Subject: Robot polishing cell for small shells

We make finishing equipment and sell it through dealers to metalware shops. They polish thin aluminium shells by hand and can't find the people. We want a robot polishing cell: our own robot arm, the bench it works at, and its controls. We plan 100 a year.

The shells are 235 × 165 mm and vary by up to 8 mm in height. The operator loads them at 700 to 900 mm above the floor, and nothing may cover the upper face. Each gets three grits, pressed on with a set force of up to 40 N in any posture. The cell changes its own 76 mm loop-backed discs, with at least 20 of each grit on board.

Dealers will also fit other tools. The arm must carry 25 kg, centred up to 80 mm off an ISO 9409-1-50-4-M6 flange, and its wrist centre must reach 1.6 m from the first axis.

A dealer's two fitters should have the cell running within a day. It may cover 2.4 × 2.1 m with the arm parked and weigh 1200 kg. Their trucks have tines 1600 mm long, 150 × 60 mm in section. Guard posts and feeders are bolted to the long sides: at each end, two M12 bolts, one 56 mm above the other, each pulling up to 3 kN.

On site there is 3 × 380 V, of which we may draw 3 kW, air at 0.55 MPa, and a wet extractor that draws 750 m³/h through a 125 mm fitting to EN 1506. Dust is everywhere, so the wrist must meet IP65. The installer puts up the guard; its gate switch must stop the cell through two channels, to ISO 10218.

We are a machine-building shop. At this volume no part may need a steel mould or die of its own.

## Design

**What the brief turns into**

Three loads size the cell: 25 kg at full stretch, which sizes the arm's drives; 40 N at the disc, which sizes the tool; and about 1130 kg on two tines, which sizes the frame. Dust decides the sealing and the shape of the bench.

**One unit or three**

1. *Everything stands on one welded skid, 2150 × 1800 mm.* With arm, bench and cabinet as separate units, every taught point would have to be corrected on site. On one skid the points keep their places, and the fitters set four floor anchors and connect mains, air, duct and gate switch.
2. *The arm stands front left, the cabinet behind it, the bench along the right.* A cabinet under the bench would save floor, but it is about 735 mm high, and only 285 mm is free between the skid and the rails under the tubs.
3. *The skid is 140 × 80 × 6 tube.* Two 180 × 80 × 5 sleeves leave 170 × 70 clear for the tines over 1765 mm. Five of the six joists lie on the sleeves, and the four over the tines take the lift directly. A 40 mm ground plate under the arm spreads its load.

**Three grits without a tool change**

4. *Three sanding heads stand at 120° on one hub, and the last axis turns the next grit down.* With a single head, every shell would use up three disc changes, and 24 discs would last 24 shells. A tool changer would need three parking places and air and signal couplings in the dust. The three-headed tool weighs about 6 kg, well inside 25 kg.
5. *Each head floats 10 mm on two rods and an air cylinder.* Holding the force with the arm would mean moving its heavy links for every ripple. Here only about 0.6 kg moves.
6. *The cylinder is 16 mm with an 8 mm rod.* A steady 0.08 MPa on the rod side gives 151 mm² × 0.08 = 12 N, twice the head's weight, so the head draws in whichever way it points. For 40 N upward the other side needs (40 + 12 + 6) / 201 mm² = 0.29 MPa, well under the supply.

**Changing discs when the pad stops anywhere**

7. The pad orbits 2.5 mm off its spindle and stops at random. Each disc holder therefore has a funnel 7 mm wide and slides 3 mm on an acetal seat until its 77 mm nest lies under the pad. It holds 24 discs.
8. Worn discs come off on a fixed blade with a 20° bevel. An air-driven jaw pinches the disc, the arm pulls away, and the disc drops into a bin when the jaw opens.

**Holding the shell and catching the dust**

9. The shell lies in a 2 mm nest on a foam seal. At 0.6 bar of vacuum the hold is 140 × 210 mm × 0.06 N/mm² = 1.76 kN, and the upper face stays free.
10. The fixture stands on a perforated floor in a sunken well, and air is drawn down past the work. The 125 mm bore duct carries 0.208 m³/s / 0.0123 m² = 17 m/s; its 115 mm mouth in the well sees 20 m/s.

**Arm: reach and torque**

11. The farthest disc stack is 1.51 m from the first axis. Links of 220, 760 and 824 mm (795 along, 215 across) reach 1804 mm to the wrist centre.
12. Link masses below are estimates with drives; the load is 25 kg, 80 mm off the flange, arm level.

| Axis | Needs | Has, rated |
|---|---|---|
| J2 | 9.81 × (25×1.77 + 5×1.6 + 12×1.4 + 27×0.89 + 42×0.38) = 1070 N m | 1180 |
| J3 | 9.81 × (25×1.01 + 5×0.84 + 12×0.64 + 27×0.13) = 399 N m | 412 |
| J4, J5 | 9.81 × (25×0.185 + 5×0.02) = 46 N m | 52 |
| J6 | 9.81 × 25×0.08 = 20 N m, with the load 80 mm to one side | 32 |

    J1 carries no weight about its upright axis; its 600 N m accelerates the arm. Its bearing carries about 1070 + 111 kg × 9.81 × 0.22 = 1310 N m at rest from everything beyond the turret, and is allowed 2450.
13. *J1 to J3 have cycloidal reducers, the wrist strain wave units.* J1's motor stands aside and drives through a 20:64 gear pair, which leaves the middle open for five lines. A motor on the axis would push them outside, into the dust. J4 and J5 are driven by belts, so J4 stays hollow and J5's motor sits back in the forearm.
14. *Base, turret and upper arm are ductile iron; elbow, forearm and wrist are A356.* Each kilogram at the wrist costs J2 15.5 N m, and J2 has only about 110 N m in hand. Near the base, iron's stiffness is worth more than its weight costs.

**Lines that have to turn**

15. Through J1 the lines have about 1.2 m of loose turn and tube, clamped in rubber at both ends, so half a turn is spread over the length. The tool's cable and hose run in a four-turn spiral behind the forearm. This limits J5 to ±90° and J6 to ±150° with the tool on. The heads come down at 0 and ±120°, which leaves 30° for the arm's posture.

**Making, at 100 a year**

- Arm housings: sand cast, with 3 mm left on machined faces; wooden or resin patterns suffice.
- Skid and bench frames: sawn tube, welded; fixing holes are drilled and tapped after welding, so distortion doesn't move them.
- Panels, tubs and cabinet: laser-cut and folded 2 and 3 mm sheet, powder-coated.
- Disc holders and two arm covers: printed nylon, which needs no mould.
- Shafts, tubes and flanges: turned. J1's gears: hobbed, hardened, bores ground.
- Bought: motors with brakes and absolute encoders, reducers, belts, bearings, seals, cylinders, sanders, valves, drives and safety module.

**Assembly and service**

1. Weld the skid; fit the left deck and the arm plate.
2. Fit the bench frame with its tubs and duct, then the stations and panels.
3. Set down the cabinet, then fit drives, hood and door.
4. Build the arm aside: base, turret with J1, J2 and upper arm, elbow, then forearm with wrist. Lower it on two dowels and bolt it with four M16.
5. Fit the tool, grease, zero the axes with a pin gauge, and test the stop circuit.

The base has one round dowel hole and one slot, so an arm can be changed without reaming. The encoder battery is changed with the controller on and an emergency stop pressed.

**Check against the brief**

| Target | Verdict |
|---|---|
| 2.4 × 2.1 m | Met: 2150 × 1843 over the coupling lugs and the mains gland |
| 1200 kg | Not shown: skid with arm plate 570 kg, bench 200, cabinet 100 and arm 260 make about 1130 kg by rough sums; to be summed from the model, then weighed |
| Tines 1600 × 150 × 60 | Met: 1765 × 170 × 70 clear; the tines must be set 1114 mm apart between centres |
| M12 side bolts, 3 kN | Met: 3000 / 84 mm² = 36 MPa in the bolt, and 6000 N / 315 mm = 19 N per mm of weld |
| 25 kg at 80 mm | Not shown, even held at rest: J3 is tightest, 399 of 412 N m on guessed masses. These must be worked out from the model; J3 may need a larger reducer or a lighter forearm |
| Reach 1.6 m, ISO flange | Met: 1804 mm; flange to pattern |
| Shell size, free upper face | Met; whether thin shells stand the full vacuum without denting is to be tested |
| 8 mm height variation | Met: 10 mm float |
| Loading at 700 to 900 mm | Met: top of shell at 774 mm |
| Up to 40 N, any posture | Met by calculation; steadiness to be tested |
| Three grits, 20 discs each | Met: 24 each; whether discs come off and on singly every time is to be tested |
| Extractor connection | Met for the fitting: 125 mm bore. Still open: 17 m/s in the duct is under the 20 m/s usual for metal dust, and settled aluminium dust can explode; the buyer must be asked for about 880 m³/h |
| Air at 0.55 MPa | To be tested: the sanders are rated at 0.55 MPa, and valves and hoses take some of that, leaving 0.46; the maker must confirm the sander's power there, or a larger one is needed |
| 3 × 380 V, 3 kW | To be tested: the motors total 8.3 kW at rated output, so the taught cycle's draw has to be worked out, and its speeds cut if it passes 3 kW |
| IP65 wrist | To be tested: J5 has only the built-in seals of its bearing and reducer; if they leak, it needs lip seals |
| Two-channel stop, ISO 10218 | Both channels are wired; assessment to be done |
| Running within a day | To be tested |
| No steel moulds or dies | Met |

Weak spots:

- J2 can give 3000 N m, but programmed moves are held to 2100 to spare J1's bearing.
- The elbow, its side cover, the connector box and the forearm's cable cover have heavy places that may hold shrinkage voids; the first castings get cut open, and places with voids must be cored thinner.
- The arm plate sits on two round dowels 380 mm apart, so plate and deck may need reaming together.
- The screw circle of the J4 and J5 reducers must be confirmed on the supplier's drawing.

design.py (build123d, millimetres) builds the pieces and their assembly, and ends with product, the parts list, where each made piece names the folder of its shop programs. Its other words: bodies: what moves as one, the first standing still; joins: how the copies of a body hold; joints: a tree, each at 0 in the pose drawn; after: joints that move first; holds_by: the pair that keeps a setting, or hand, or load; stops: copies that meet at the end of a range; couples: gears, screws, belts and cables; cables: drawn only; order: each copy with the way it comes from, and how far; show: about six seconds of the product at work; yearly: how many are made in a year; spec: the ratings, loads, sizes and flows of such a product; drives: what moves each axis; tools: tool points with their payload; unit: two parts of one bought reducer or screw. Part 1 of 6:

FILE: design.py
"""Robotic polishing cell: a six-axis arm with a three-head floating sander, a bench and a controller on one skid."""

import math
from bisect import bisect
from collections import defaultdict, namedtuple
from contextlib import contextmanager
from functools import cache
from itertools import accumulate

from build123d import *


# ---------------------------------------------------------------- axes and pose
J1_AT = (533, 477, 210)
SHOULDER_OFFSET, SHOULDER_HEIGHT = 220, 505
UPPER_LENGTH, ELBOW_OFFSET, FOREARM_LENGTH, WRIST_LENGTH = 760, 215, 795, 105
J1_POSE, J2_POSE, J3_POSE, J5_POSE, J6_POSE = -5, 12.5, -27, 38, -4

# From the shoulder on, each link's X runs along it and its Z along the joint's axis, toward the upper arm's side.
BASE = Pos(*J1_AT)
TURRET = BASE * Rot(0, 0, J1_POSE)
J2_IN_TURRET = Pos(SHOULDER_OFFSET, 0, SHOULDER_HEIGHT) * Rot(90, 0, 0)
SHOULDER = TURRET * J2_IN_TURRET
UPPER = SHOULDER * Rot(0, 0, 90 - J2_POSE)
ELBOW = UPPER * Pos(UPPER_LENGTH, 0, 0) * Rot(0, 0, J3_POSE - 90)
FOREARM = ELBOW * Pos(0, ELBOW_OFFSET, 0)
WRIST = FOREARM * Pos(FOREARM_LENGTH, 0, 0) * Rot(0, 0, J5_POSE)
ALONG_X = Plane.YZ.location  # turns a round piece's Z to X
FLIP = Rot(180, 0, 0)
TOOL = WRIST * Pos(WRIST_LENGTH, 0, 0) * ALONG_X * Rot(0, 0, 180 + J6_POSE)  # Z out of the flange, X toward the working head
HERE = Location()

UP, DOWN, EAST, WEST, NORTH, SOUTH = (0, 0, 1), (0, 0, -1), (1, 0, 0), (-1, 0, 0), (0, 1, 0), (0, -1, 0)
PLAY = 0.04  # comes off a spigot's diameter
TIGHT = 0.01  # comes off a bearing's seat, K7
BEARING_SLIDE = 0.03  # comes off a bearing's shaft, g6: the ring slides on and finds its own place, and retaining compound holds it there
LEAD_IN = 0.5
STOCK = 3  # on the machined faces of castings

# Metric screws: pitch, clearance hole, counterbore, head diameter, key
Metric = namedtuple("Metric", "pitch clearance counterbore head key")
METRIC = {
    3: Metric(0.5, 3.4, 6.5, 5.5, 2.5), 4: Metric(0.7, 4.5, 8, 7, 3), 5: Metric(0.8, 5.5, 10, 8.5, 4), 6: Metric(1, 6.6, 11, 10, 5),
    8: Metric(1.25, 9, 15, 13, 6), 10: Metric(1.5, 11, 18, 16, 8), 12: Metric(1.75, 13.5, 20, 18, 10), 16: Metric(2, 17.5, 26, 24, 14),
    20: Metric(2.5, 22, 33, 30, 17), 22: Metric(1.5, 23, 30, 26, 0), 25: Metric(1.5, 26, 36, 33, 0),  # 22 and 25: fine threads of sockets and glands
}

# ---------------------------------------------------------------- features
# A pattern of holes. way points out of the metal; above is how far the cut reaches over the points (a counterbore, or casting stock).
Holes = namedtuple("Holes", "kind way points d depth through above screw cored", defaults=(True, 0, 0, 0))


def clear(way, points, screw, depth, sunk=0):
    """Clearance holes. The points are where the screws' heads bear."""
    return Holes("drill", way, points, METRIC[screw].clearance, depth, True, sunk, screw)


def tapped(way, points, screw, depth, through=False):
    return Holes("tap", way, points, screw, depth, through, 0, screw)


def drilled(way, points, d, depth, through=True):
    return Holes("drill", way, points, d, depth, through)


def reamed(way, points, d, depth, through=True):
    return Holes("ream", way, points, d, depth, through)


def seat(way, point, d, depth, cored=0):
    """A bore with a flat floor and a lead-in. cored: the diameter that is open before it is cut."""
    return Holes("seat", way, [point], d, depth, False, 0, 0, cored)


def recess(way, point, d, height, cored=0):
    """A round spot face or clearance bore, whose floor lies at the point."""
    return Holes("recess", way, [point], d, 0, False, height, 0, cored)


def zero_hole(way, point):
    """One of a pair across a joint: with the joint at zero, a two-pin gauge enters both"""
    return drilled(way, [point], 3, 6, False)


def ring(count, circle, z=0, start=0):
    turns = [math.radians(start + 360 * k / count) for k in range(count)]
    return [(circle / 2 * math.cos(t), circle / 2 * math.sin(t), z) for t in turns]


def grid(xs, ys, z=0):
    return [(x, y, z) for x in xs for y in ys]


def lifted(points, z):
    return [(p[0], p[1], z) for p in points]


def on(frame, points):
    return [tuple((frame * Pos(*p)).position) for p in points]


def aim(frame, way=UP):
    return tuple(round(v, 6) + 0.0 for v in (frame * Pos(*way)).position - frame.position)


def within(frame, holes):
    """Holes laid out on the assembly, in the coordinates of the piece that stands at frame."""
    return holes._replace(way=aim(frame.inverse(), holes.way), points=on(frame.inverse(), holes.points))


def under(holes, depth, through=True):
    """The tapped holes that the screws in these clearance holes go into."""
    return tapped(holes.way, [tuple(Vector(p) - Vector(holes.way) * holes.depth) for p in holes.points], holes.screw, depth, through)


def both(v):
    return (-v, v)


SLIT, PINCH_LUG = 3, 10


def pinch(reach, thickness):
    """The screw across a collar's slit, and its tapped hole. The lugs stand out along Y as far as reach."""
    y, z, depth = reach - 6, thickness / 2, PINCH_LUG - SLIT / 2
    return clear(EAST, [(PINCH_LUG, y, z)], 4, depth), tapped(WEST, [(-PINCH_LUG, y, z)], 4, depth, True)


def lathed(profile, at=HERE):
    """The solid that a closed outline of (radius, z) sweeps about Z."""
    return at * Solid.revolve(Face(Wire.make_polygon([(r, 0, z) for r, z in profile])), 360, Axis.Z)


def turn(profile, at=HERE, mode=Mode.ADD):
    with BuildSketch(Plane(at * Plane.XZ.location)) as half:
        Polygon(*profile, align=None)
    revolve(half.sketch, Axis(at), mode=mode)


def disc(d, z0, z1, at=HERE, mode=Mode.ADD):
    with Locations(at * Pos(0, 0, (z0 + z1) / 2)):
        Cylinder(d / 2, abs(z1 - z0), mode=mode)


def block(xs, ys, zs, at=HERE, mode=Mode.ADD):
    with Locations(at * Pos(sum(xs) / 2, sum(ys) / 2, sum(zs) / 2)):
        Box(abs(xs[1] - xs[0]), abs(ys[1] - ys[0]), abs(zs[1] - zs[0]), mode=mode)


def outline(points, radius=0):
    """A flat face from its corners, which may be rounded."""
    area = sum(a[0] * b[1] - b[0] * a[1] for a, b in zip(points, [*points[1:], points[0]]))
    face = Face(Wire.make_polygon(points if area > 0 else points[::-1]))
    return face.fillet_2d(radius, face.vertices()) if radius else face


def oblong(xs, ys, radius=0):
    return outline([(xs[0], ys[0]), (xs[1], ys[0]), (xs[1], ys[1]), (xs[0], ys[1])], radius)


def octagon(w, h, corner, radius=0):
    x, y = w / 2, h / 2
    return outline([(x, corner - y), (x, y - corner), (x - corner, y), (corner - x, y), (-x, y - corner), (-x, corner - y), (corner - x, -y), (x - corner, -y)], radius)


def teardrop(a, ra, b, rb):
    """Two circles and their common tangents."""
    a, b = Vector(*a), Vector(*b)
    way, spread = (b - a).normalized(), math.degrees(math.acos((ra - rb) / (b - a).length))
    left, right = way.rotate(Axis.Z, spread), way.rotate(Axis.Z, -spread)
    return Face(Wire([Edge.make_three_point_arc(a + left * ra, a - way * ra, a + right * ra), Edge.make_line(a + right * ra, b + right * rb),
                      Edge.make_three_point_arc(b + right * rb, b + way * rb, b + left * rb), Edge.make_line(b + left * rb, a + left * ra)]))


def prism(face, z0, z1, at=HERE, mode=Mode.ADD):
    extrude(at * Pos(0, 0, z0) * face, z1 - z0, dir=aim(at), mode=mode)


def taper(*levels, at=HERE, mode=Mode.ADD):
    """A drafted body through (z, face) levels."""
    loft([at * Pos(0, 0, z) * face for z, face in levels], ruled=True, mode=mode)


def hole_profile(h):
    r, over = h.d / 2, 0.01
    if h.kind == "recess":
        return [(0, 0), (r, 0), (r, h.above), (0, h.above)]
    mouth = [(0, over), (r, over)]
    if h.kind == "seat":
        mouth = [(0, over), (r + LEAD_IN + over, over), (r, -LEAD_IN)]
    elif h.above:
        mouth = [(0, h.above + over), (METRIC[h.screw].counterbore / 2, h.above + over), (METRIC[h.screw].counterbore / 2, 0), (r, 0)]
    if h.through or h.kind == "seat":
        return [*mouth, (r, -h.depth - over * h.through), (0, -h.depth - over * h.through)]
    if h.kind == "drill":
        return [*mouth, (r, -h.depth), (0, -h.depth - 0.182 * h.d)]
    core, deep = pilot_hole(h)
    return [*mouth, (r, -h.depth), (core / 2, -h.depth), (core / 2, -deep), (0, -deep - 0.182 * core)]


def pilot_hole(h):
    """Diameter and depth of the hole that a tap or reamer follows."""
    if h.kind == "ream":
        return round(h.d - 0.2, 1), h.depth + 1.5
    pitch = METRIC[h.screw].pitch
    return round(h.d - pitch + 0.001, 1), h.depth + 3 * pitch


def drill(*patterns):
    for h in patterns:
        cutter = lathed(hole_profile(h))
        add([Plane(p, z_dir=h.way).location * cutter for p in h.points], mode=Mode.SUBTRACT)


def threads(*patterns):
    return [{"male": False, "d": h.d, "pitch": METRIC[h.screw].pitch, "from": list(p), "to": list(Vector(p) - Vector(h.way) * h.depth)} for h in patterns if h.kind == "tap" for p in h.points]


def stud(d, z0, z1):
    return [{"male": True, "d": d, "pitch": METRIC[d].pitch, "from": [0, 0, z0], "to": [0, 0, z1]}]


Folded = namedtuple("Folded", "w l t flanges")  # outer sizes, thickness, and the outer height of the flange on each side


def fold(s):
    """A sheet with its underside on z = 0 and flanges bent up; the inside radius is one thickness."""
    bend = 2 * s.t
    edge = {side: (s.w if side[0] else s.l) / 2 - (bend if side in s.flanges else 0) for side in (EAST, WEST, NORTH, SOUTH)}
    xs, ys = (-edge[WEST], edge[EAST]), (-edge[SOUTH], edge[NORTH])
    block(xs, ys, (0, s.t))
    for side, height in s.flanges.items():
        half = min(map(abs, ys if side[0] else xs)) - (s.t if len(s.flanges) > 2 else 0)
        with BuildSketch(Plane((0, 0, 0), x_dir=side, z_dir=Vector(side).cross(Vector(UP)))) as leg:
            with Locations((edge[side], bend)):
                Circle(bend)
                Circle(s.t, mode=Mode.SUBTRACT)
                Rectangle(bend, bend, align=(Align.MIN, Align.MAX), mode=Mode.INTERSECT)
            with Locations((edge[side] + s.t, bend)):
                Rectangle(s.t, height - bend, align=Align.MIN)
        extrude(leg.sketch, half, both=True)


Tube = namedtuple("Tube", "w h wall r")


def tube(s, length, mitred=False):
    """A hollow section along X about the origin; its mitres leave the -Y side the longer."""
    with BuildSketch(Plane.YZ) as wall:
        RectangleRounded(s.w, s.h, s.r)
        RectangleRounded(s.w - 2 * s.wall, s.h - 2 * s.wall, s.r - s.wall, mode=Mode.SUBTRACT)
    extrude(wall.sketch, length / 2 + s.w * mitred, both=True)
    if mitred:
        far, near = length / 2 + s.w, length / 2 - s.w
        prism(outline([(-far, -s.w), (far, -s.w), (near, s.w), (-near, s.w)]), -s.h, s.h, mode=Mode.INTERSECT)


# ---------------------------------------------------------------- flowing bodies
def section(x, y0, y1, z0, z1, n, mid, slope, side):
    """The outline across X at x: y0 to y1 wide at height mid, z0 to z1 high. n: 2 an ellipse, 3 full, 6 nearly square; (above, below) if they differ. Both halves lean in from mid by slope, the draft."""
    y, half, edges = (y0 + y1) / 2, (y1 - y0) / 2, []
    for high, power in zip((z1 - mid, z0 - mid), n if isinstance(n, tuple) else (n, n)):
        if abs(high) < 1e-6:
            edges.append(Edge.make_line((x, y1, mid), (x, y0, mid)))
            continue
        lean = min(slope * abs(high), 0.6 * half)
        turns = [k * math.pi / 400 for k in range(401)]
        rise = [abs(math.sin(t)) ** (2 / power) if 0 < k < 400 else 0 for k, t in enumerate(turns)]
        fine = [Vector(x, y + (half - lean * r) * math.copysign(abs(math.cos(t)) ** (2 / power), math.cos(t)), mid + high * r) for t, r in zip(turns, rise)]
        run = [0, *accumulate((b - a).length for a, b in zip(fine, fine[1:]))]
        spots = [(bisect(run, s := run[-1] * k / 12) - 1, s) for k in range(1, 12)]
        points = [fine[0], *(fine[i] + (fine[i + 1] - fine[i]) * ((s - run[i]) / (run[i + 1] - run[i])) for i, s in spots), fine[-1]]
        ways = [Vector(0, -lean, way * high).normalized() * (run[-1] / 12) for way in (1, -1)]
        edges.append(Edge.make_spline(points, ways, parameters=list(range(13)), scale=False))
    return Wire([edges[side < 0], Edge.make_line((x, y0, mid), (x, y1, mid))] if side else edges)


def rounded(s, depth, how):
    """Rows that close the end s over depth: a "dome", a barrel about "y" or "z" (which narrows at its tip, for draft), or "flat" with an edge of that radius."""
    x, y0, y1, z0, z1, n, mid = s
    y, out = (y0 + y1) / 2, []
    for f in (0.12, 0.2, 0.3, 0.4, 0.5, 0.6, 0.7, 0.8, 0.87, 0.93, 0.97, 0.99, 1):
        fy, fz = {"dome": (f, f), "y": (1, f), "z": (f, 1 - (1 - f) ** 4 * 1.3), "flat": (1, 1)}[how]
        edge = abs(depth) * (1 - f) * (how == "flat")
        out.append((x + depth * (1 - math.sqrt(1 - f * f)), y + (y0 - y) * fy + edge, y + (y1 - y) * fy - edge, mid + (z0 - mid) * fz + edge, mid + (z1 - mid) * fz - edge, n, mid))
    return out


def even(rows):
    """Rows at even steps, on curves that pass through the given ones and never overshoot them: a loft through uneven sections bulges."""
    flat = [(*r[:5], *(r[5] if isinstance(r[5], tuple) else (r[5], r[5])), r[6]) for r in rows]
    steps = [math.hypot(b[0] - a[0], max(abs(v - u) for u, v in zip(a[1:5], b[1:5]))) for a, b in zip(flat, flat[1:])]
    rates = [[(v - u) / h for u, v in zip(a, b)] for a, b, h in zip(flat, flat[1:], steps)]
    slopes = [rates[0], *([2 * p * q / (p + q) if p * q > 0 else 0 for p, q in zip(a, b)] for a, b in zip(rates, rates[1:])), rates[-1]]
    out, count = [], min(max(round(sum(steps) / 15), 20), 40)
    for i in range(count):
        s, k = i * sum(steps) / (count - 1), 0
        while k < len(steps) - 1 and s > steps[k]:
            s, k = s - steps[k], k + 1
        t, h = s / steps[k], steps[k]
        r = [(1 + 2 * t) * (1 - t) ** 2 * a + t * (1 - t) ** 2 * h * p + t * t * (3 - 2 * t) * b + t * t * (t - 1) * h * q for a, b, p, q in zip(flat[k], flat[k + 1], slopes[k], slopes[k + 1])]
        out.append((*r[:5], (r[5], r[6]), r[7]))
    return out


def laid(rows, wall, start, end, past):
    rows = [(*r[:5], r[5] if len(r) > 5 else 2.5, r[6] if len(r) > 6 else (r[3] + r[4]) / 2) for r in rows]
    if wall:
        slope = lambda k, i: (rows[min(k + 1, len(rows) - 1)][i] - rows[max(k - 1, 0)][i]) / (rows[min(k + 1, len(rows) - 1)][0] - rows[max(k - 1, 0)][0])
        rows = [(r[0], *(r[i] + wall * math.hypot(1, slope(k, i)) * (1 if i % 2 else -1) for i in range(1, 5)), *r[5:]) for k, r in enumerate(rows)]
    for way, how in ((1, start), (-1, end)):
        first, rest = (rows[0], rows[1:]) if way > 0 else (rows[-1], rows[-2::-1])
        first = (first[0] + way * (wall if how else -past * bool(wall)), *first[1:])
        rows = ((rounded(first, way * max(how[0] - wall, 1), how[1]) if how else [first]) + rest)[::way]
    return even(rows)


def body(rows, wall=0.0, start=None, end=None, side=0, past=1.0, draft=1.5, at=Plane.XY):
    """A smooth solid along X through rows (x, y0, y1, z0, z1, n, mid); n and mid may be left off; mid = z0 (a flat bottom) is for solid bodies with square or dome ends only.
    start, end: (depth, "dome", "y", "z" or "flat") closes that end inside the first or last x, round or with an edge radius, and the next row lies further in than depth; None cuts it square and leaves it open.
    With wall: the room inside, which runs past an open end. side: 1 or -1 gives only what lies above or below mid; a room then reaches 1 past it, so that a half shell is the one less the other. at: where X, Y and Z lie."""
    rows = [(*r[:6], r[6] - side * bool(wall)) for r in laid(rows, wall, start, end, past)]
    near = [(rows[max(k - 1, 0)], rows[min(k + 1, len(rows) - 1)]) for k in range(len(rows))]
    steep = [min(math.hypot(1, max(abs(b[1] - a[1]), abs(b[2] - a[2])) / (b[0] - a[0])), 4) for a, b in near]
    return Solid.make_loft([at * section(*r, math.tan(math.radians(draft)) * s, side) for r, s in zip(rows, steep)])


# ---------------------------------------------------------------- bought drives
# Servo motors: the flange's face is z = 0 and the shaft points up. Keys to DIN 6885.
Motor = namedtuple("Motor", "frame flange circle screw pilot spigot shaft reach key stack brake cap")
J1_MOTOR = Motor(130, 12, 145, 8, 110, 5, 22, 50, 6, 105, 40, 32)
J2_MOTOR = Motor(130, 12, 145, 8, 110, 5, 22, 50, 6, 140, 40, 32)
J3_MOTOR = Motor(100, 10, 115, 8, 95, 3, 19, 50, 6, 100, 32, 28)
WRIST_MOTOR = Motor(60, 7, 70, 5, 50, 3, 14, 30, 5, 72, 26, 20)
KEY_RISE = {5: 2, 6: 2.5}
KEYWAY_PLAY = 0.3


def motor_screws(m, z=None):
    return clear(DOWN, ring(4, m.circle, -m.flange if z is None else z, 45), m.screw, m.flange)


def shaft_end(m):
    return tapped(UP, [(0, 0, m.reach)], 6 if m.shaft > 15 else 5, 18)


def motor_section(m):
    return octagon(m.frame, m.frame, round(math.sqrt(2) * (m.frame / math.sqrt(2) - m.circle / 2 + METRIC[m.screw].head / 2 + 1)), m.frame / 15)


def make_stator(m):
    with BuildPart() as stator:
        prism(oblong(both(m.frame / 2), both(m.frame / 2)), -m.flange, 0)
        disc(m.circle + METRIC[m.screw].head + 1.5, -m.flange, 0, mode=Mode.INTERSECT)
        disc(m.pilot - PLAY, 0, m.spigot)
        prism(motor_section(m), -m.stack, -m.flange)
        if m.frame > 60:
            block(both(16), (-m.frame / 2 - 24, -m.frame / 2), (-m.stack + 2, -m.stack + 34))  # power socket
        disc(0.55 * m.frame + 1, -m.stack + 8, -m.flange - 8, mode=Mode.SUBTRACT)
        disc(m.shaft + 0.06, -m.stack, m.spigot, mode=Mode.SUBTRACT)
        drill(motor_screws(m))
    return stator.part


def make_rotor(m):
    with BuildPart() as rotor:
        disc(m.shaft - 0.01, -m.stack - m.brake - 8, m.reach)
        chamfer(rotor.edges().sort_by(Axis.Z)[-1], LEAD_IN)
        disc(0.55 * m.frame, -m.stack + 8.1, -m.flange - 8.1)
        block((0, m.shaft / 2 + KEY_RISE[m.key]), both(m.key / 2 - 0.01), (m.spigot + 5, m.reach - 2))
        drill(shaft_end(m))
    return rotor.part


def make_brake(m):
    with BuildPart() as brake:
        prism(motor_section(m), -m.stack - m.brake, -m.stack)
        disc(m.shaft + 1, -m.stack - m.brake, -m.stack, mode=Mode.SUBTRACT)
    return brake.part


def make_encoder(m):
    top = -m.stack - m.brake
    with BuildPart() as encoder:
        disc(0.8 * m.frame, top - m.cap, top)
        fillet(encoder.edges().sort_by(Axis.Z)[0], m.frame / 12)
        disc(m.shaft + 1, top - 10, top, mode=Mode.SUBTRACT)
    return encoder.part


def encoder_z(m):
    return -m.stack - m.brake - m.cap / 2


MOTOR_SOCKET = (12, 28, 16, 13)  # on the encoder's back, with its angled plug: reach from the axis, length, width, height


def motor_back(m):
    return -m.stack - m.brake - m.cap


def make_motor_socket(m):
    reach, length, width, height = MOTOR_SOCKET
    with BuildPart() as plug:
        prism(oblong((reach - length, reach), both(width / 2), 3), motor_back(m) - height, motor_back(m))
    return plug.part


def keyed_bore(m, z0, z1):
    disc(m.shaft, z0, z1, mode=Mode.SUBTRACT)
    block((0, m.shaft / 2 + KEY_RISE[m.key] + KEYWAY_PLAY), both(m.key / 2), (z0, z1), mode=Mode.SUBTRACT)


# Reducers: the case's mounting face is z = 0, and the output lies above it.
Cycloid = namedtuple("Cycloid", "outside flange spigot back nose output face bore case_bolts output_bolts motor motor_face")
J2_REDUCER = Cycloid(221, 24, 186, 24, 42, 160, 56, 44, (12, 204, 10), (12, 124, 10), J2_MOTOR, -56)
J3_REDUCER = Cycloid(159, 20, 133, 18, 32, 118, 44, 38, (12, 146, 6), (9, 90, 8), J3_MOTOR, -70)
J1_REDUCER = Cycloid(250, 24, 199, 14, 44, 170, 54, 100, (12, 228, 10), (9, 135, 12), J1_MOTOR, -70)
CYCLOID_RATIO, J1_CYCLOID_RATIO = 121, 36.75
O_RING, GROOVE_DEPTH, GROOVE_WIDTH, GROOVE_Z = 3, 2.4, 4.2, -7
END_SCREW_GRIP = 26
J1_GEAR_FACE, J1_GEAR_SPIGOT, J1_GEAR_BORE, J1_GEAR_RACE = -21, 72, 64, (20, 33)
J1_GEAR_HOLES = tapped(DOWN, ring(6, 86, J1_GEAR_FACE), 5, 12)


def case_screws(r):
    count, circle, screw = r.case_bolts
    points = ring(count, circle, r.flange, 180 / count)
    return clear(UP, points[1:-1] if r is J1_REDUCER else points, screw, r.flange)  # J1 leaves two out beside its pinion


def output_holes(r):
    count, circle, screw = r.output_bolts
    return tapped(UP, ring(count, circle, r.face), screw, 2 * screw)


def make_cycloid_case(r):
    spigot, bore = (r.spigot - PLAY) / 2, r.output / 2 + 0.03
    groove = [(spigot, GROOVE_Z - GROOVE_WIDTH / 2), (r.spigot / 2 - GROOVE_DEPTH, GROOVE_Z - GROOVE_WIDTH / 2), (r.spigot / 2 - GROOVE_DEPTH, GROOVE_Z + GROOVE_WIDTH / 2), (spigot, GROOVE_Z + GROOVE_WIDTH / 2)]
    with BuildPart() as case:
        turn([(bore, -r.back), (spigot - 1, -r.back), (spigot, 1 - r.back), *groove, (spigot, 0), (r.outside / 2, 0), (r.outside / 2, r.flange),
              (spigot, r.flange), (spigot, r.nose), (bore, r.nose), (bore, r.flange), (bore + 3, r.flange), (bore + 3, 0), (bore, 0)])
        drill(case_screws(r))
    return case.part


def face_groove(r):
    """The inner radius of the O-ring's groove in the output's face, between the bore and the screws."""
    return r.bore / 2 + 3


def make_cycloid_output(r):
    outer = (r.output - PLAY) / 2
    with BuildPart() as output:
        turn([(r.bore / 2, -r.back), (outer, -r.back), (outer, 0.05), (outer + 3, 0.05), (outer + 3, r.flange - 0.05), (outer, r.flange - 0.05),
              (outer, r.face - 1), (outer - 1, r.face), (r.bore / 2, r.face)])
        turn([(face_groove(r) + x, r.face - z) for x, z in ((0, 0), (0, GROOVE_DEPTH), (GROOVE_WIDTH, GROOVE_DEPTH), (GROOVE_WIDTH, 0))], mode=Mode.SUBTRACT)
        if r is J1_REDUCER:
            disc(r.bore + 6.1, *J1_GEAR_RACE, mode=Mode.SUBTRACT)
        drill(output_holes(r))
    return output.part


def end_screw(r):
    return clear(UP, [(0, 0, r.motor_face + r.motor.reach + END_SCREW_GRIP)], 6, END_SCREW_GRIP, 30)


def grease_outlet(r, frame):
    """A plugged hole beside the motor, into the room behind the reducer."""
    point, way = on(frame, [(0, r.motor.frame / 2 + 9, 0)]), aim(frame, DOWN)
    plug = tapped(way, point, 10, 14)
    return [drilled(way, point, pilot_hole(plug)[0], -r.motor_face - r.back), plug]


def make_input_gear(r):
    start = r.motor_face + r.motor.spigot + 2
    with BuildPart() as gear:
        disc(r.bore - 0.1, start, r.flange + 12)
        keyed_bore(r.motor, start, r.motor_face + r.motor.reach)
        drill(end_screw(r))
    return gear.part


def make_centre_gear():
    with BuildPart() as gear:
        disc(J1_REDUCER.bore - 0.1, J1_GEAR_FACE, 40)
        disc(J1_REDUCER.bore + 6, J1_GEAR_RACE[0] + 0.05, J1_GEAR_RACE[1] - 0.05)
        disc(J1_GEAR_SPIGOT - PLAY, J1_GEAR_FACE - 4, J1_GEAR_FACE)
        disc(J1_GEAR_BORE, J1_GEAR_FACE - 4, 40, mode=Mode.SUBTRACT)
        drill(J1_GEAR_HOLES)
    return gear.part


def make_o_ring(inside, cord=O_RING):
    with BuildPart() as o_ring:
        Torus(inside + cord / 2, cord / 2)
    return o_ring.part


def make_case_ring(r):
    return make_o_ring(r.spigot / 2 - GROOVE_DEPTH)


def face_ring_at(r):
    return Pos(0, 0, r.face - GROOVE_DEPTH + O_RING / 2)


# Hollow strain wave unit, size 25, for J4 and J5. Its teeth mesh on a circle of 63.5; the output's screws stand outside that, on 77, and the case's on 102.
WAVE_RATIO = 50
WAVE_OUTSIDE, WAVE_FLANGE, WAVE_SPIGOT, WAVE_NOSE, WAVE_OUTPUT, WAVE_FACE, WAVE_HUB, WAVE_BORE = 110, 10, 92, 20, 85, 26, 48, 29
PULLEY_Z, PULLEY_WIDTH = 17, 14  # from the unit's and the motor's mounting faces
WAVE_CASE_SCREWS = clear(DOWN, ring(8, 102, -WAVE_FLANGE, 22.5), 4, WAVE_FLANGE)
WAVE_OUTPUT_SCREWS = clear(DOWN, ring(8, 77, -WAVE_FLANGE, 22.5), 4, WAVE_FLANGE + WAVE_FACE)
WAVE_PULLEY_HOLES = tapped(DOWN, ring(4, 39, -PULLEY_Z), 3, 8)


def make_wave_case():
    bore = WAVE_OUTPUT / 2 + 0.03
    with BuildPart() as case:
        turn([(bore, -WAVE_FLANGE), (WAVE_OUTSIDE / 2, -WAVE_FLANGE), (WAVE_OUTSIDE / 2, 0), ((WAVE_SPIGOT - PLAY) / 2, 0), ((WAVE_SPIGOT - PLAY) / 2, WAVE_NOSE - 1),
              (bore, WAVE_NOSE - 1), (bore, 12), (bore + 2, 12), (bore + 2, 2), (bore, 2)])
        drill(WAVE_CASE_SCREWS)
    return case.part


def make_wave_output():
    outer = (WAVE_OUTPUT - PLAY) / 2
    with BuildPart() as output:
        turn([(WAVE_HUB / 2, -WAVE_FLANGE), (outer, -WAVE_FLANGE), (outer, 2.05), (outer + 2, 2.05), (outer + 2, 11.95), (outer, 11.95), (outer, WAVE_FACE), (WAVE_HUB / 2, WAVE_FACE)])
        drill(WAVE_OUTPUT_SCREWS)
    return output.part


def make_wave_generator():
    with BuildPart() as generator:
        disc(WAVE_HUB - PLAY, -PULLEY_Z, WAVE_NOSE)
        disc(WAVE_BORE, -PULLEY_Z, WAVE_NOSE, mode=Mode.SUBTRACT)
        drill(WAVE_PULLEY_HOLES)
    return generator.part


# Strain wave unit, size 20, for J6
J6_OUTSIDE, J6_FLANGE, J6_CASE, J6_NOSE, J6_OUTPUT, J6_FACE, J6_HUB, J6_SPIGOT = 94, 10, 72, 24, 60, 27, 30, 63
J6_PLATE = 8
SMALL_RING, J6_GROOVE = 2, (16.5, 2.7, 1.5)  # the O-ring in the output's face: its cord; the groove's inner radius, width and depth
J6_CASE_SCREWS = clear(UP, ring(8, 84, J6_FLANGE, 22.5), 4, J6_FLANGE)
J6_OUTPUT_HOLES = tapped(UP, ring(8, 48, J6_FACE, 22.5), 4, 8)
J6_END_SCREW = clear(UP, [(0, 0, WRIST_MOTOR.reach - J6_PLATE + 2)], 5, 2)


def make_j6_case():
    bore = J6_OUTPUT / 2 + 0.03
    with BuildPart() as case:
        turn([(bore, -2), ((J6_SPIGOT - PLAY) / 2, -2), ((J6_SPIGOT - PLAY) / 2, 0), (J6_OUTSIDE / 2, 0), (J6_OUTSIDE / 2, J6_FLANGE), (J6_CASE / 2, J6_FLANGE),
              (J6_CASE / 2, J6_NOSE), (bore, J6_NOSE), (bore, 20), (bore + 2, 20), (bore + 2, 12), (bore, 12)])
        drill(J6_CASE_SCREWS)
    return case.part


def make_j6_output():
    outer, (inner, width, depth) = (J6_OUTPUT - PLAY) / 2, J6_GROOVE
    with BuildPart() as output:
        turn([(J6_HUB / 2, 1), (outer, 1), (outer, 12.05), (outer + 2, 12.05), (outer + 2, 19.95), (outer, 19.95), (outer, J6_FACE), (J6_HUB / 2, J6_FACE)])
        turn([(inner + x, J6_FACE - z) for x, z in ((0, 0), (0, depth), (width, depth), (width, 0))], mode=Mode.SUBTRACT)
        drill(J6_OUTPUT_HOLES)
    return output.part


def make_j6_generator():
    with BuildPart() as generator:
        disc(J6_HUB - 0.1, 0, J6_END_SCREW.points[0][2])
        keyed_bore(WRIST_MOTOR, 0, WRIST_MOTOR.reach - J6_PLATE)
        drill(J6_END_SCREW)
    return generator.part


# Toothed belts and pulleys, HTD 5M
BELT_PITCH, BELT_WIDTH, BELT_BACK, SMALL_TEETH, LARGE_TEETH = 5, 12, 1.8, 24, 36
J4_CENTRES, J5_CENTRES = 107, 302.5  # belts of 365 and 755
PULLEY_SCREWS = clear(DOWN, lifted(WAVE_PULLEY_HOLES.points, -PULLEY_Z - 10), 3, 10, PULLEY_WIDTH - 10)
PULLEY_HUB, PULLEY_HUB_Z = 32, 7
PULLEY_PILOT = (54, 3)  # diameter and length of the collar that centres the large pulley on the wave generator's hub
PULLEY_SET_SCREW = tapped(EAST, [(PULLEY_HUB / 2, 0, 13)], 4, 8, True)


def tip_radius(teeth):
    return round(teeth * BELT_PITCH / math.pi / 2 - 0.57, 2)


def pulley_rim(teeth, z0):
    with BuildSketch(Plane.XY.offset(z0)) as rim:
        Circle(tip_radius(teeth))
        with PolarLocations(tip_radius(teeth) - 0.5, teeth):
            Circle(1.5, mode=Mode.SUBTRACT)
    extrude(rim.sketch, PULLEY_WIDTH)
    for z in (z0, z0 + PULLEY_WIDTH - 0.8):
        disc(2 * tip_radius(teeth) + 5, z, z + 0.8)


def make_small_pulley():
    with BuildPart() as pulley:
        pulley_rim(SMALL_TEETH, PULLEY_Z)
        disc(PULLEY_HUB, PULLEY_HUB_Z, PULLEY_Z)
        keyed_bore(WRIST_MOTOR, PULLEY_HUB_Z, PULLEY_Z + PULLEY_WIDTH)
        drill(PULLEY_SET_SCREW)
    return pulley.part


def make_large_pulley():
    with BuildPart() as pulley:
        pulley_rim(LARGE_TEETH, -PULLEY_Z - PULLEY_WIDTH)
        disc(PULLEY_PILOT[0], -PULLEY_Z, PULLEY_PILOT[1] - PULLEY_Z)
        disc(WAVE_BORE, -PULLEY_Z - PULLEY_WIDTH, -PULLEY_Z, mode=Mode.SUBTRACT)
        drill(seat(UP, (0, 0, PULLEY_PILOT[1] - PULLEY_Z), WAVE_HUB, PULLEY_PILOT[1]), PULLEY_SCREWS)
    return pulley.part


def make_belt(centres):
    large, small = tip_radius(LARGE_TEETH) + 0.02, tip_radius(SMALL_TEETH) + 0.02
    with BuildPart() as belt:
        prism(teardrop((0, 0), large + BELT_BACK, (centres, 0), small + BELT_BACK), *both(BELT_WIDTH / 2))
        prism(teardrop((0, 0), large, (centres, 0), small), *both(BELT_WIDTH / 2), mode=Mode.SUBTRACT)
    return belt.part


# Bearings and seals: bore, outside, width
NOSE_BEARING, WRIST_BEARING, NOSE_SEAL, TUBE_SEAL = (80, 100, 10), (35, 47, 7), (80, 100, 10), (60, 75, 8)


def make_inner_ring(size):
    bore, outside, width = size
    with BuildPart() as inner:
        disc(bore + 0.3 * (outside - bore), 0, width)
        disc(bore + 0.6 * (outside - bore), 0.3 * width, 0.7 * width)
        disc(bore, 0, width, mode=Mode.SUBTRACT)
    return inner.part


def make_outer_ring(size):
    bore, outside, width = size
    with BuildPart() as outer:
        disc(outside, 0, width)
        disc(bore + 0.7 * (outside - bore), 0, width, mode=Mode.SUBTRACT)
        disc(bore + 0.7 * (outside - bore), 0.3, width - 0.3)
        disc(bore + 0.3 * (outside - bore) + 0.06, 0, width, mode=Mode.SUBTRACT)
        disc(bore + 0.6 * (outside - bore) + 0.06, 0.3 * width - 0.03, 0.7 * width + 0.03, mode=Mode.SUBTRACT)
    return outer.part


def make_lip_seal(size):
    bore, outside, width = ((size[0] - BEARING_SLIDE) / 2, size[1] / 2, size[2])
    with BuildPart() as seal:
        turn([(outside, 0), (outside, width), (bore + 1, width), (bore + 1, width / 2), (bore, width / 4 + 0.5), (bore, width / 4), (bore + 2.5, width / 4),
              (bore + 2.5, width - 2), (outside - 2, width - 2), (outside - 2, 0)])
    return seal.part


# Split cable gland M25 x 1.5 for 6 to 17 mm, which closes round a made-up cable: plugs to 22 mm pass its tapped hole. Sleeve grommet, and the overrun stop of J3
GLAND, GLAND_THREAD, HARNESS = 25, 8, 16
GROMMET, GROMMET_GRIP = 14, 0.6
BUMPER, BUMPER_HEIGHT, BUMPER_SCREW, BUMPER_STUD = 26, 60, 16, 16


def make_gland():
    with BuildPart() as gland:
        with BuildSketch():
            RegularPolygon(14.5, 6, major_radius=False)
        extrude(amount=5)
        turn([(0, -GLAND_THREAD), (GLAND / 2, -GLAND_THREAD), (GLAND / 2, 7), (14, 7), (14, 18), (11, 23), (0, 23)])
        disc(HARNESS + 1, -GLAND_THREAD, 23, mode=Mode.SUBTRACT)
    return gland.part


def make_grommet():
    with BuildPart() as grommet:
        turn([(4, -4), (GROMMET / 2 - 0.5, -4), ((GROMMET + GROMMET_GRIP) / 2, -3), ((GROMMET + GROMMET_GRIP) / 2, 0), (9, 0), (9, 2), (6, 8), (4, 8)])
    return grommet.part


LOOP_HOLE = tapped(DOWN, [(0, 0, 0)], 4, 9)


def make_loop(bore, height):
    """A ring on a post, held by one screw from behind. The lines run along X."""
    with BuildPart() as loop:
        disc(bore + 8, *both(7), Pos(0, 0, height) * ALONG_X)
        disc(bore, *both(7), Pos(0, 0, height) * ALONG_X, Mode.SUBTRACT)
        fillet(loop.edges().filter_by(GeomType.CIRCLE), 1.5)
        disc(10, 0, height - bore / 2 - 1)
        disc(16, 0, 4)
        drill(LOOP_HOLE)
    return loop.part


def make_blanking_plug(d, wall):
    grip = (d + GROMMET_GRIP) / 2
    with BuildPart() as plug:
        turn([(0, -wall - 2), (d / 2 - 0.5, -wall - 2), (grip, -wall - 1), (grip, 0), (d / 2 + 2, 0), (d / 2 + 1.5, 1), (0, 1)])
    return plug.part


def make_bumper():
    with BuildPart() as bumper:
        disc(BUMPER, 0, BUMPER_HEIGHT)
        fillet(bumper.edges().sort_by(Axis.Z)[-1], 4)
        disc(BUMPER_SCREW, -BUMPER_STUD, 0)
    return bumper.part


# ---------------------------------------------------------------- screws and nuts
def socket(screw, top, depth):
    with BuildSketch(Plane.XY.offset(top)) as key:
        RegularPolygon(screw / 2, 6, major_radius=False)
    extrude(key.sketch, -depth, mode=Mode.SUBTRACT)


def make_cap_screw(d, length):
    head, tip = METRIC[d].head / 2, min(0.12 * d, 0.6)
    with BuildPart() as screw:
        turn([(0, -length), (d / 2 - tip, -length), (d / 2, tip - length), (d / 2, 0), (head, 0), (head, 0.9 * d), (head - 0.1 * d, d), (0, d)])
        socket(METRIC[d].key, d, 0.55 * d)
    return screw.part


def make_button_screw(d, length):
    head, high, tip = 0.95 * d, 0.55 * d, min(0.12 * d, 0.6)
    with BuildPart() as screw:
        with BuildSketch(Plane.XZ):
            with BuildLine():
                Polyline((0.4 * head, high), (0, high), (0, -length), (d / 2 - tip, -length), (d / 2, tip - length), (d / 2, 0), (head, 0), (head, 0.15 * high))
                RadiusArc((head, 0.15 * high), (0.4 * head, high), -1.1 * d)
            make_face()
        revolve(axis=Axis.Z)
        socket(0.6 * d, high, 0.3 * d)
    return screw.part


def make_set_screw(d, length):
    with BuildPart() as screw:
        turn([(0, -length), (d / 3, -length), (d / 2, d / 6 - length), (d / 2, 0), (0, 0)])
        socket(d / 2, 0, d / 2)
    return screw.part


NUTS = {5: (8, 4.7), 10: (16, 8.4)}  # across flats, height


def make_nut(d):
    with BuildPart() as nut:
        with BuildSketch():
            RegularPolygon(NUTS[d][0] / 2, 6, major_radius=False)
            Circle(d / 2, mode=Mode.SUBTRACT)
        extrude(amount=NUTS[d][1])
    return nut.part


def make_dowel(d, length):
    with BuildPart() as dowel:
        disc(d, 0, length)
        chamfer(dowel.edges().filter_by(GeomType.CIRCLE), LEAD_IN)
    return dowel.part


SPACER, SPACER_STUD = 10, 5


SPACER_FLATS, SPACER_HOLE = 5.5, tapped(UP, [(0, 0, SPACER)], 3, 7)


def make_spacer():
    with BuildPart() as spacer:
        with BuildSketch():
            RegularPolygon(SPACER_FLATS / 2, 6, major_radius=False)
        extrude(amount=SPACER)
        disc(SPACER_HOLE.d, -SPACER_STUD, 0)
        disc(SPACER_HOLE.d, SPACER - SPACER_HOLE.depth, SPACER, mode=Mode.SUBTRACT)
    return spacer.part


def make_earth_stud(d):
    with BuildPart() as post:
        with BuildSketch():
            RegularPolygon(0.85 * d, 6, major_radius=False)
        extrude(amount=2 * d)
        disc(d, -1.5 * d, 3 * d)
    return post.part


# ---------------------------------------------------------------- base
FOOT_BOLTS, FOOT_LOBE, FOOT_WAIST, FOOT_HEIGHT = 172, 55, 206, 26
BASE_RADIUS, BASE_TOP_RADIUS, BASE_HEIGHT, BASE_WALL = 198, 191, 262, 10
DECK_UNDER, DECK_TOP, J1_SEAT = 194, 216, 211  # the reducer's deck
TURRET_UNDER = J1_SEAT + J1_REDUCER.face
J1_MOTOR_ANGLE = 155
J1_UNIT = Rot(0, 0, J1_MOTOR_ANGLE) * Pos(0, 0, TURRET_UNDER) * FLIP  # the case turns with the turret; the carrier stands on the base
J1_CARRIER = Pos(0, 0, TURRET_UNDER) * FLIP
BOX_FACE, BOX_HEIGHT, BOX_PAD, BOX_RUN_OUT = -205, 104, 102, 40
BOX_IN_BASE = Plane((BOX_FACE, 0, BOX_HEIGHT), x_dir=UP, z_dir=WEST).location
BOX_BOLTS = grid(both(72), both(88))
J1_TUBE, J1_TUBE_BORE, J1_TUBE_FLANGE, J1_TUBE_LENGTH = 60, 52, 84, 128
J1_TUBE_SCREWS = clear(UP, ring(3, 73, 5, 20), 4, 5)
DRAINS = drilled(UP, ring(4, 290, DECK_TOP, 45), 8, DECK_TOP - DECK_UNDER)
BASE_RIBS = (232, 244, 17)  # degrees

FOOT_SCREWS = clear(UP, grid(both(FOOT_BOLTS), both(FOOT_BOLTS), 11), 16, 11, FOOT_HEIGHT - 11)
BASE_DOWEL, FOOT_HOLE_AT = (12, 40), (FOOT_BOLTS + 14, FOOT_BOLTS - 38)
BASE_DOWELS_AT = [(s * FOOT_HOLE_AT[0], -s * FOOT_HOLE_AT[1], 0) for s in both(1)]
BASE_DOWEL_HOLE = reamed(DOWN, BASE_DOWELS_AT[1:], BASE_DOWEL[0], FOOT_HEIGHT)
DOWEL_SLOT = (BASE_DOWEL[0] + 2, BASE_DOWEL[0] + PLAY)  # length and width. The front dowel places the foot; the rear one only clocks it, in a slot that points at the first
JACK_HOLES = drilled(UP, [p for x, y in (FOOT_HOLE_AT, FOOT_HOLE_AT[::-1]) for p in grid(both(x), both(y), FOOT_HEIGHT) if p not in lifted(BASE_DOWELS_AT, FOOT_HEIGHT)], BASE_DOWEL[0], FOOT_HEIGHT)
BASE_EARTH = tapped(UP, [(-200, 195, FOOT_HEIGHT)], 6, 11)
BASE_ZERO = zero_hole(NORTH, (0, BASE_TOP_RADIUS + 0.5, 250))
TUBE_RING, TUBE_RING_RECESS = 2, (65.5, 1.5)  # the O-ring under the tube's flange: its cord, and the recess that holds it
CARRIER_SCREWS = clear(DOWN, lifted(on(J1_CARRIER, output_holes(J1_REDUCER).points), DECK_UNDER + 2), 12, J1_SEAT - DECK_UNDER - 2, 3)
BASE_CUTS = [
    seat(UP, (0, 0, DECK_TOP), J1_REDUCER.output, DECK_TOP - J1_SEAT, 50),
    recess(UP, (0, 0, J1_SEAT - TUBE_RING_RECESS[1]), *TUBE_RING_RECESS, 50),
    seat(UP, (0, 0, J1_SEAT - TUBE_RING_RECESS[1]), J1_TUBE, J1_SEAT - DECK_UNDER, 50),
    tapped(UP, lifted(J1_TUBE_SCREWS.points, J1_SEAT), 4, 9),
    FOOT_SCREWS,
    CARRIER_SCREWS,
]
BATTERY_BOARD, BOARD_THICKNESS, BATTERY_BOARD_HOLES = (40, 76), 1.6, grid(both(16), both(34))
BATTERY_BOARD_FRAME = BOX_IN_BASE * Pos(-52, 0, SPACER)
# Five lines pass J1. A collar squeezes a rubber insert round them at each end: on the box's pad, and on the turret, where it also shuts the tube's mouth.
# Between the two they lie in a loose turn inside the base, so that a metre of each shares J1's half turn
AIR_HOSE, INSERT, INSERT_GRIP, HARNESS_CLAMP, CLAMP_EAR = 10, (50, 34), 0.5, 10, 62
J1_LINES = [(d, ring(1, circle, 0, angle)[0][:2]) for d, circle, angle in ((HARNESS, 24, -40), (AIR_HOSE, 31, 35), (10, 31, 95), (7, 32, 155), (10, 31, 225))]  # harness, air, J2, encoders, J1
J1_LOOP = [(BOX_FACE - HARNESS_CLAMP + INSERT[1], 0, BOX_HEIGHT), (-111, 23, 104), (-58, 77, 103), (8, 114, 95), (104, 92, 74), (149, 1, 53), (94, -116, 39), (-30, -142, 34), (-80, -90, 39), (-73, -21, 67), (-29, 7, 111), (0, 0, DECK_UNDER - 6)]
BASE_CLAMP_AT = BOX_IN_BASE * Rot(0, 0, 45)
HARNESS_CLAMP_SCREW = clear(UP, [(CLAMP_EAR, 0, HARNESS_CLAMP)], 8, HARNESS_CLAMP)
# J1's grease goes in at a nipple on the far side, along a tube, and up through the deck inside the carrier's O-ring. It rises through the reducer and drives the old grease out at the turret's plugs
GREASE_AT, GREASE_STUD = Rot(0, 0, 100), 8
GREASE_PORT = tapped(DOWN, on(GREASE_AT, [(46, 0, DECK_UNDER)]), 8, J1_SEAT - DECK_UNDER, True)
GREASE_INLET = tapped(aim(GREASE_AT, EAST), on(GREASE_AT, [(BASE_RADIUS - 3, 0, 145)]), 10, BASE_WALL + 2, True)
BOX_PAD_HOLES = [drilled(WEST, [(BOX_FACE, 0, BOX_HEIGHT)], INSERT[0], 26), tapped(WEST, on(BASE_CLAMP_AT, [(CLAMP_EAR, 0, 0)]), HARNESS_CLAMP_SCREW.screw, 16),
                 tapped(WEST, on(BOX_IN_BASE, BOX_BOLTS), 6, 12), tapped(WEST, on(BATTERY_BOARD_FRAME, lifted(BATTERY_BOARD_HOLES, -SPACER)), 3, 7)]


def foot_outline(less=0):
    corner, waist = FOOT_BOLTS + FOOT_LOBE + 3 - less, FOOT_WAIST - less
    side = [(corner, -corner), (waist, -70), (waist, 70)]
    face = outline([tuple(Vector(*p).rotate(Axis.Z, a))[:2] for a in (0, 90, 180, 270) for p in side])
    return face.fillet_2d(FOOT_LOBE - less, [v for v in face.vertices() if min(abs(v.X), abs(v.Y)) > 100])


def dowel_slot():
    x, y, _ = BASE_DOWELS_AT[0]
    with BuildSketch() as slot, Locations((x, y)):
        SlotOverall(*DOWEL_SLOT, rotation=math.degrees(math.atan2(y, x)))
    return slot.face()


@cache
def base_skin():
    inner, top = BASE_RADIUS - BASE_WALL, BASE_HEIGHT + STOCK
    with BuildPart() as base:
        turn([(0, -STOCK), (BASE_RADIUS + 5, -STOCK), (BASE_RADIUS + 4, FOOT_HEIGHT), (BASE_RADIUS, FOOT_HEIGHT + 5), (BASE_TOP_RADIUS, top), (0, top)])
        taper((-STOCK, foot_outline()), (FOOT_HEIGHT - 3, foot_outline(0.8)), (FOOT_HEIGHT, foot_outline(3.5)))
        taper((-STOCK, oblong((BOX_FACE - 6, -150), both(BOX_PAD), 8)), (192, oblong((BOX_FACE - 2, -150), both(BOX_PAD - 5), 8)))  # pad for the connector box
        for angle in BASE_RIBS:
            turn([(0, 0), (15, 0), (10, BASE_HEIGHT - 8), (6, BASE_HEIGHT - 3), (0, BASE_HEIGHT - 3)], Rot(0, 0, angle) * Pos(BASE_RADIUS - 4, 0, 0))
        turn([(0, DECK_TOP), (inner - 16, DECK_TOP), (inner - 10, DECK_TOP + 6), (inner - 8, top), (0, top)], mode=Mode.SUBTRACT)
    return base.part

def base_core():
    inner = BASE_RADIUS - BASE_WALL
    return lathed([(0, -33), (inner - 3, -33), (inner, -STOCK), (inner - 5, DECK_UNDER - 8), (inner - 13, DECK_UNDER), (26, DECK_UNDER), (25, DECK_TOP), (23, DECK_TOP + 20), (0, DECK_TOP + 20)])


def make_base():
    with BuildPart() as base:
        add(base_skin())
        add(base_core(), mode=Mode.SUBTRACT)
        block(both(300), both(300), (0, BASE_HEIGHT), mode=Mode.INTERSECT)
        with BuildSketch(), Locations((BOX_FACE - BOX_RUN_OUT, 0)):
            SlotCenterToCenter(2 * BOX_PAD, 2 * BOX_RUN_OUT, rotation=90)
        extrude(amount=BASE_HEIGHT, mode=Mode.SUBTRACT)
        prism(dowel_slot(), 0, FOOT_HEIGHT, mode=Mode.SUBTRACT)
        drill(DRAINS, JACK_HOLES, BASE_DOWEL_HOLE, BASE_EARTH, BASE_ZERO, GREASE_PORT, GREASE_INLET, *BOX_PAD_HOLES, *BASE_CUTS)
    return base.part


@cache
def j1_way(count=24):
    """Frames along the middle of the bundle in the base, with Z ahead. X is carried along without twist."""
    way, x, frames = Edge.make_spline(J1_LOOP, [EAST, UP], scale=False), Vector(EAST), []
    for k in range(count, -1, -1):
        ahead = way % (k / count)
        x = (x - ahead * x.dot(ahead)).normalized()
        frames.append(Plane(way @ (k / count), x_dir=x, z_dir=ahead).location)
    return frames[::-1]


def make_cable_insert():
    with BuildPart() as insert:
        disc(INSERT[0], 0, INSERT[1])
        chamfer(insert.edges().filter_by(GeomType.CIRCLE), 1)
        for d, at in J1_LINES:
            disc(d, 0, INSERT[1], Pos(*at), Mode.SUBTRACT)
    return insert.part


def make_fitting(thread, flats, length):
    with BuildPart() as fitting:
        with BuildSketch():
            RegularPolygon(flats / 2, 6, major_radius=False)
        extrude(amount=6)
        disc(flats - 2, 6, length)
        disc(thread, -GREASE_STUD, 0)
    return fitting.part


def make_grease_fitting():
    with BuildPart() as fitting:
        add(make_fitting(GREASE_PORT.d, 12, 14))
        disc(4, -GREASE_STUD, 14, mode=Mode.SUBTRACT)
    return fitting.part


def make_grease_nipple():
    with BuildPart() as nipple:
        add(make_fitting(GREASE_INLET.d, 13, 16))
        disc(8, -20, -GREASE_STUD)
    return nipple.part


# Turned pieces: outside and inside as (radius, z), rising in z; a threaded stud as (diameter, z at its shoulder, z at its tip).
Turned = namedtuple("Turned", "outside inside stud", defaults=((), None))
RELIEF = 2


def lathe(t):
    turn([*t.outside, *(t.inside or [(0, t.outside[0][1]), (0, t.outside[-1][1])])[::-1]])
    if t.stud:
        d, shoulder, tip = t.stud
        r, z = d / 2 - 0.7 * METRIC[d].pitch, shoulder + math.copysign(RELIEF, tip - shoulder)
        turn([(r, shoulder), (d, shoulder), (d, z), (r, z)], mode=Mode.SUBTRACT)


def steps(*runs, edge=LEAD_IN, inside=False):
    """A profile from (diameter, z0, z1) runs, with a chamfer at each end."""
    points = [(d / 2, z) for d, z0, z1 in runs for z in (z0, z1)]
    (r0, z0), (r1, z1), way = points[0], points[-1], edge if inside else -edge
    return [(r0 + way, z0), (r0, z0 + edge), *points[1:-1], (r1, z1 - edge), (r1 + way, z1)]


J1_TUBE_SHAPE = Turned(steps((J1_TUBE - PLAY, -8, 0), (J1_TUBE_FLANGE, 0, 5), (J1_TUBE, 5, J1_TUBE_LENGTH), edge=1), steps((J1_TUBE_BORE, -8, J1_TUBE_LENGTH), edge=1, inside=True))


def make_j1_cable_tube():
    with BuildPart() as sleeve:
        lathe(J1_TUBE_SHAPE)
        drill(J1_TUBE_SCREWS)
    return sleeve.part


# The liner keeps the lines off the steel. It is pressed in up to its flange, which ends 1 mm under the turret's collar
LINER_FLANGE, LINER_GRIP, LINER_BOTTOM = 3, 0.05, DECK_UNDER - J1_SEAT - 4
J1_LINER_SHAPE = Turned(steps((J1_TUBE_BORE + LINER_GRIP, LINER_BOTTOM, J1_TUBE_LENGTH), (J1_TUBE, J1_TUBE_LENGTH, J1_TUBE_LENGTH + LINER_FLANGE)),
                        steps((J1_TUBE_BORE - 6, LINER_BOTTOM, J1_TUBE_LENGTH + LINER_FLANGE), edge=1.5, inside=True))


def make_j1_liner():
    with BuildPart() as liner:
        lathe(J1_LINER_SHAPE)
    return liner.part


# Connector box: its flange is z = 0, X points up the base.
BOX_LENGTH, BOX_SLOPE, BOX_WALL, BOX_FLANGE = 166, 15, 5, 8
BOX_END = Pos(-3, 0, BOX_LENGTH) * Rot(0, BOX_SLOPE, 0)
BOX_SCREWS = clear(UP, lifted(BOX_BOLTS, BOX_FLANGE - 1), 6, BOX_FLANGE - 1, 2)
CONNECTOR_PLATE, CONNECTOR_PLATE_BOLTS = (104, 136, 6), grid(both(44), both(62))
BOX_CUTS = [BOX_SCREWS, tapped(aim(BOX_END), on(BOX_END, CONNECTOR_PLATE_BOLTS), 4, 8)]


@cache
def connector_box_skin():
    with BuildPart() as box:
        taper((0, oblong((-86, 86), both(79), 12)), (BOX_LENGTH + 25, oblong((-53, 45), both(73), 12)))
        block(both(200), both(200), (STOCK, 100), BOX_END, Mode.SUBTRACT)
        taper((-STOCK, oblong(both(89), both(98), 14)), (BOX_FLANGE, oblong(both(88), both(97), 14)))
    return box.part


def connector_box_core():
    with BuildPart() as core:
        loft([Pos(0, 0, -28) * oblong(both(84 - BOX_WALL), both(77 - BOX_WALL), 8), Pos(0, 0, -STOCK) * oblong(both(86 - BOX_WALL), both(79 - BOX_WALL), 8),
              BOX_END * Pos(0, 0, -22) * oblong((-46, 63), both(69), 8), BOX_END * Pos(0, 0, -9) * oblong((-44, 47), both(53), 8), Pos(0, 0, BOX_LENGTH + 35) * oblong((-46, 38), both(51), 8)], ruled=True)
    return core.part


def make_connector_box():
    with BuildPart() as box:
        add(connector_box_skin())
        add(connector_box_core(), mode=Mode.SUBTRACT)
        block(both(200), both(200), (-10, 0), mode=Mode.SUBTRACT)
        block(both(200), both(200), (0, 100), BOX_END, Mode.SUBTRACT)
        drill(*BOX_CUTS)
    return box.part


CELL_HOLDER = (-6, 26)
CELL_HOLDER_PEGS = drilled(UP, on(Pos(*CELL_HOLDER, BOARD_THICKNESS), [(6, -2.75, 0), (-6, -49.23, 0)]), 2.64, BOARD_THICKNESS)  # for an AA holder, Keystone 2460
# Power: a rectangular connector to EN 175301-801, size 16B, 57 wide over its two levers. Signals: a bayonet connector to MIL-DTL-26482, size 20.
# Place, flange, length of the hood, the screws' pitches and size, cut-out, heights of the cable entries
Connector = namedtuple("Connector", "at flange hood pitch screw cut_out entries")
POWER_CONNECTOR = Connector(Pos(-23, 0, CONNECTOR_PLATE[2]), (43, 113, 5), 94, (32, 103), 4, (35, 86), (42, 68))
SIGNAL_CONNECTOR = Connector(Pos(29, -8, CONNECTOR_PLATE[2]), (36.5, 36.5, 3), 35, (29.4, 29.4), 3, 30, (50,))
CONNECTOR_INSERT, CONNECTOR_ENTRY, LEVER = 20, 16, (57, 124, 5, (14, 22))  # the levers: width and length over all, bar, heights
AIR_UNION, AIR_UNION_AT = 22, Pos(29, 39, CONNECTOR_PLATE[2])
CONNECTOR_PLATE_SCREWS = clear(UP, lifted(CONNECTOR_PLATE_BOLTS, CONNECTOR_PLATE[2]), 4, CONNECTOR_PLATE[2])


def connector_screws(c, at=HERE):
    return clear(UP, on(at, grid(both(c.pitch[0] / 2), both(c.pitch[1] / 2), c.flange[2])), c.screw, c.flange[2])


CONNECTOR_PLATE_HOLES = [*(under(connector_screws(c, c.at), CONNECTOR_PLATE[2]) for c in (POWER_CONNECTOR, SIGNAL_CONNECTOR)), tapped(UP, [tuple(AIR_UNION_AT.position)], AIR_UNION, CONNECTOR_PLATE[2], True)]


def make_connector_plate():
    with BuildPart() as plate:
        prism(oblong(both(CONNECTOR_PLATE[0] / 2), both(CONNECTOR_PLATE[1] / 2), 8), 0, CONNECTOR_PLATE[2])
        prism(oblong(*(both(v / 2) for v in POWER_CONNECTOR.cut_out), 2), -CONNECTOR_PLATE[2], 0, POWER_CONNECTOR.at, Mode.SUBTRACT)
        disc(SIGNAL_CONNECTOR.cut_out, -CONNECTOR_PLATE[2], 0, SIGNAL_CONNECTOR.at, Mode.SUBTRACT)
        drill(CONNECTOR_PLATE_SCREWS, *CONNECTOR_PLATE_HOLES)
    return plate.part


def flange_and_entries(c):
    prism(oblong(both(c.flange[0] / 2), both(c.flange[1] / 2), 3), 0, c.flange[2])
    for z in c.entries:
        disc(23, 0, c.hood / 2 + CONNECTOR_ENTRY, Pos(0, 0, z) * Rot(-90, 0, 0))
    drill(connector_screws(c))


def make_power_socket():  # the housing with its insert and levers, and the plug's hood on it
    c, (width, length, bar, heights) = POWER_CONNECTOR, LEVER
    with BuildPart() as connector:
        prism(oblong(both(c.flange[0] / 2), both(c.hood / 2), 4), c.flange[2], c.entries[-1] + 18)
        fillet(connector.faces().sort_by(Axis.Z)[-1].edges(), 3)
        flange_and_entries(c)
        prism(oblong(both(c.cut_out[0] / 2 - 0.5), both(c.cut_out[1] / 2 - 2), 2), -CONNECTOR_INSERT, 0)
        for at in (HERE, Rot(0, 0, 180)):
            block(both(width / 2), (length / 2 - bar, length / 2), heights, at)
            for side in both(1):
                block((side * (width / 2 - bar), side * width / 2), (20, length / 2), heights, at)
                block((side * (width / 2 - bar), side * width / 2), (20, 34), (heights[0], 38), at)
            for z in (sum(heights) / 2, 33):  # the lever's pivots, and the pegs on the hood
                disc(6, *both(width / 2 - 1), at * Pos(0, 27, z) * ALONG_X)
    return connector.part


def make_encoder_socket():  # the socket, and the plug with its coupling ring and angled shell
    c = SIGNAL_CONNECTOR
    with BuildPart() as connector:
        disc(c.cut_out - 1, -CONNECTOR_INSERT, c.entries[0] + 14)
        fillet(connector.edges().sort_by(Axis.Z)[-1], 3)
        disc(c.hood, 12, 32)
        flange_and_entries(c)
    return connector.part


def make_air_union():  # a collet at each end
    with BuildPart() as union:
        disc(26, 0, 24)
        fillet(union.edges().sort_by(Axis.Z)[-1], 3)
        disc(17, 0, 24, Pos(0, 0, 13) * Rot(-90, 0, 0))
        disc(AIR_UNION, -8, 0)
        disc(17, -CONNECTOR_INSERT, -8)
    return union.part


def make_board(size, holes, *more):
    with BuildPart() as board:
        prism(oblong(both(size[0] / 2), both(size[1] / 2)), 0, BOARD_THICKNESS)
        drill(drilled(UP, lifted(holes, BOARD_THICKNESS), 3.2, BOARD_THICKNESS), *more)
    return board.part


def make_battery_board():
    return make_board(BATTERY_BOARD, BATTERY_BOARD_HOLES, CELL_HOLDER_PEGS)


# ---------------------------------------------------------------- J1 gears
MODULE, PINION_TEETH, WHEEL_TEETH, WHEEL_WIDTH, BACKLASH = 2.5, 20, 64, 20, 0.12
J1_CENTRES = MODULE * (PINION_TEETH + WHEEL_TEETH) / 2
J1_MOTOR_Z = TURRET_UNDER - J1_REDUCER.motor_face
J1_MOTOR_FRAME = Rot(0, 0, J1_MOTOR_ANGLE) * Pos(J1_CENTRES, 0, J1_MOTOR_Z) * FLIP
WHEEL_SINK = 5.5  # the heads lie below the wheel's face, 6 clear of the cast ceiling
WHEEL_SCREWS = clear(UP, lifted(J1_GEAR_HOLES.points, WHEEL_WIDTH - WHEEL_SINK), 5, WHEEL_WIDTH - WHEEL_SINK, WHEEL_SINK)
WHEEL_SHAPE = Turned([(MODULE * (WHEEL_TEETH + 2) / 2, 0), (MODULE * (WHEEL_TEETH + 2) / 2, WHEEL_WIDTH)], steps((J1_GEAR_SPIGOT, 0, WHEEL_WIDTH), inside=True))
PINION_HUB, PINION_Z = 40, (12, 28, 50)  # hub and teeth, along the motor's shaft
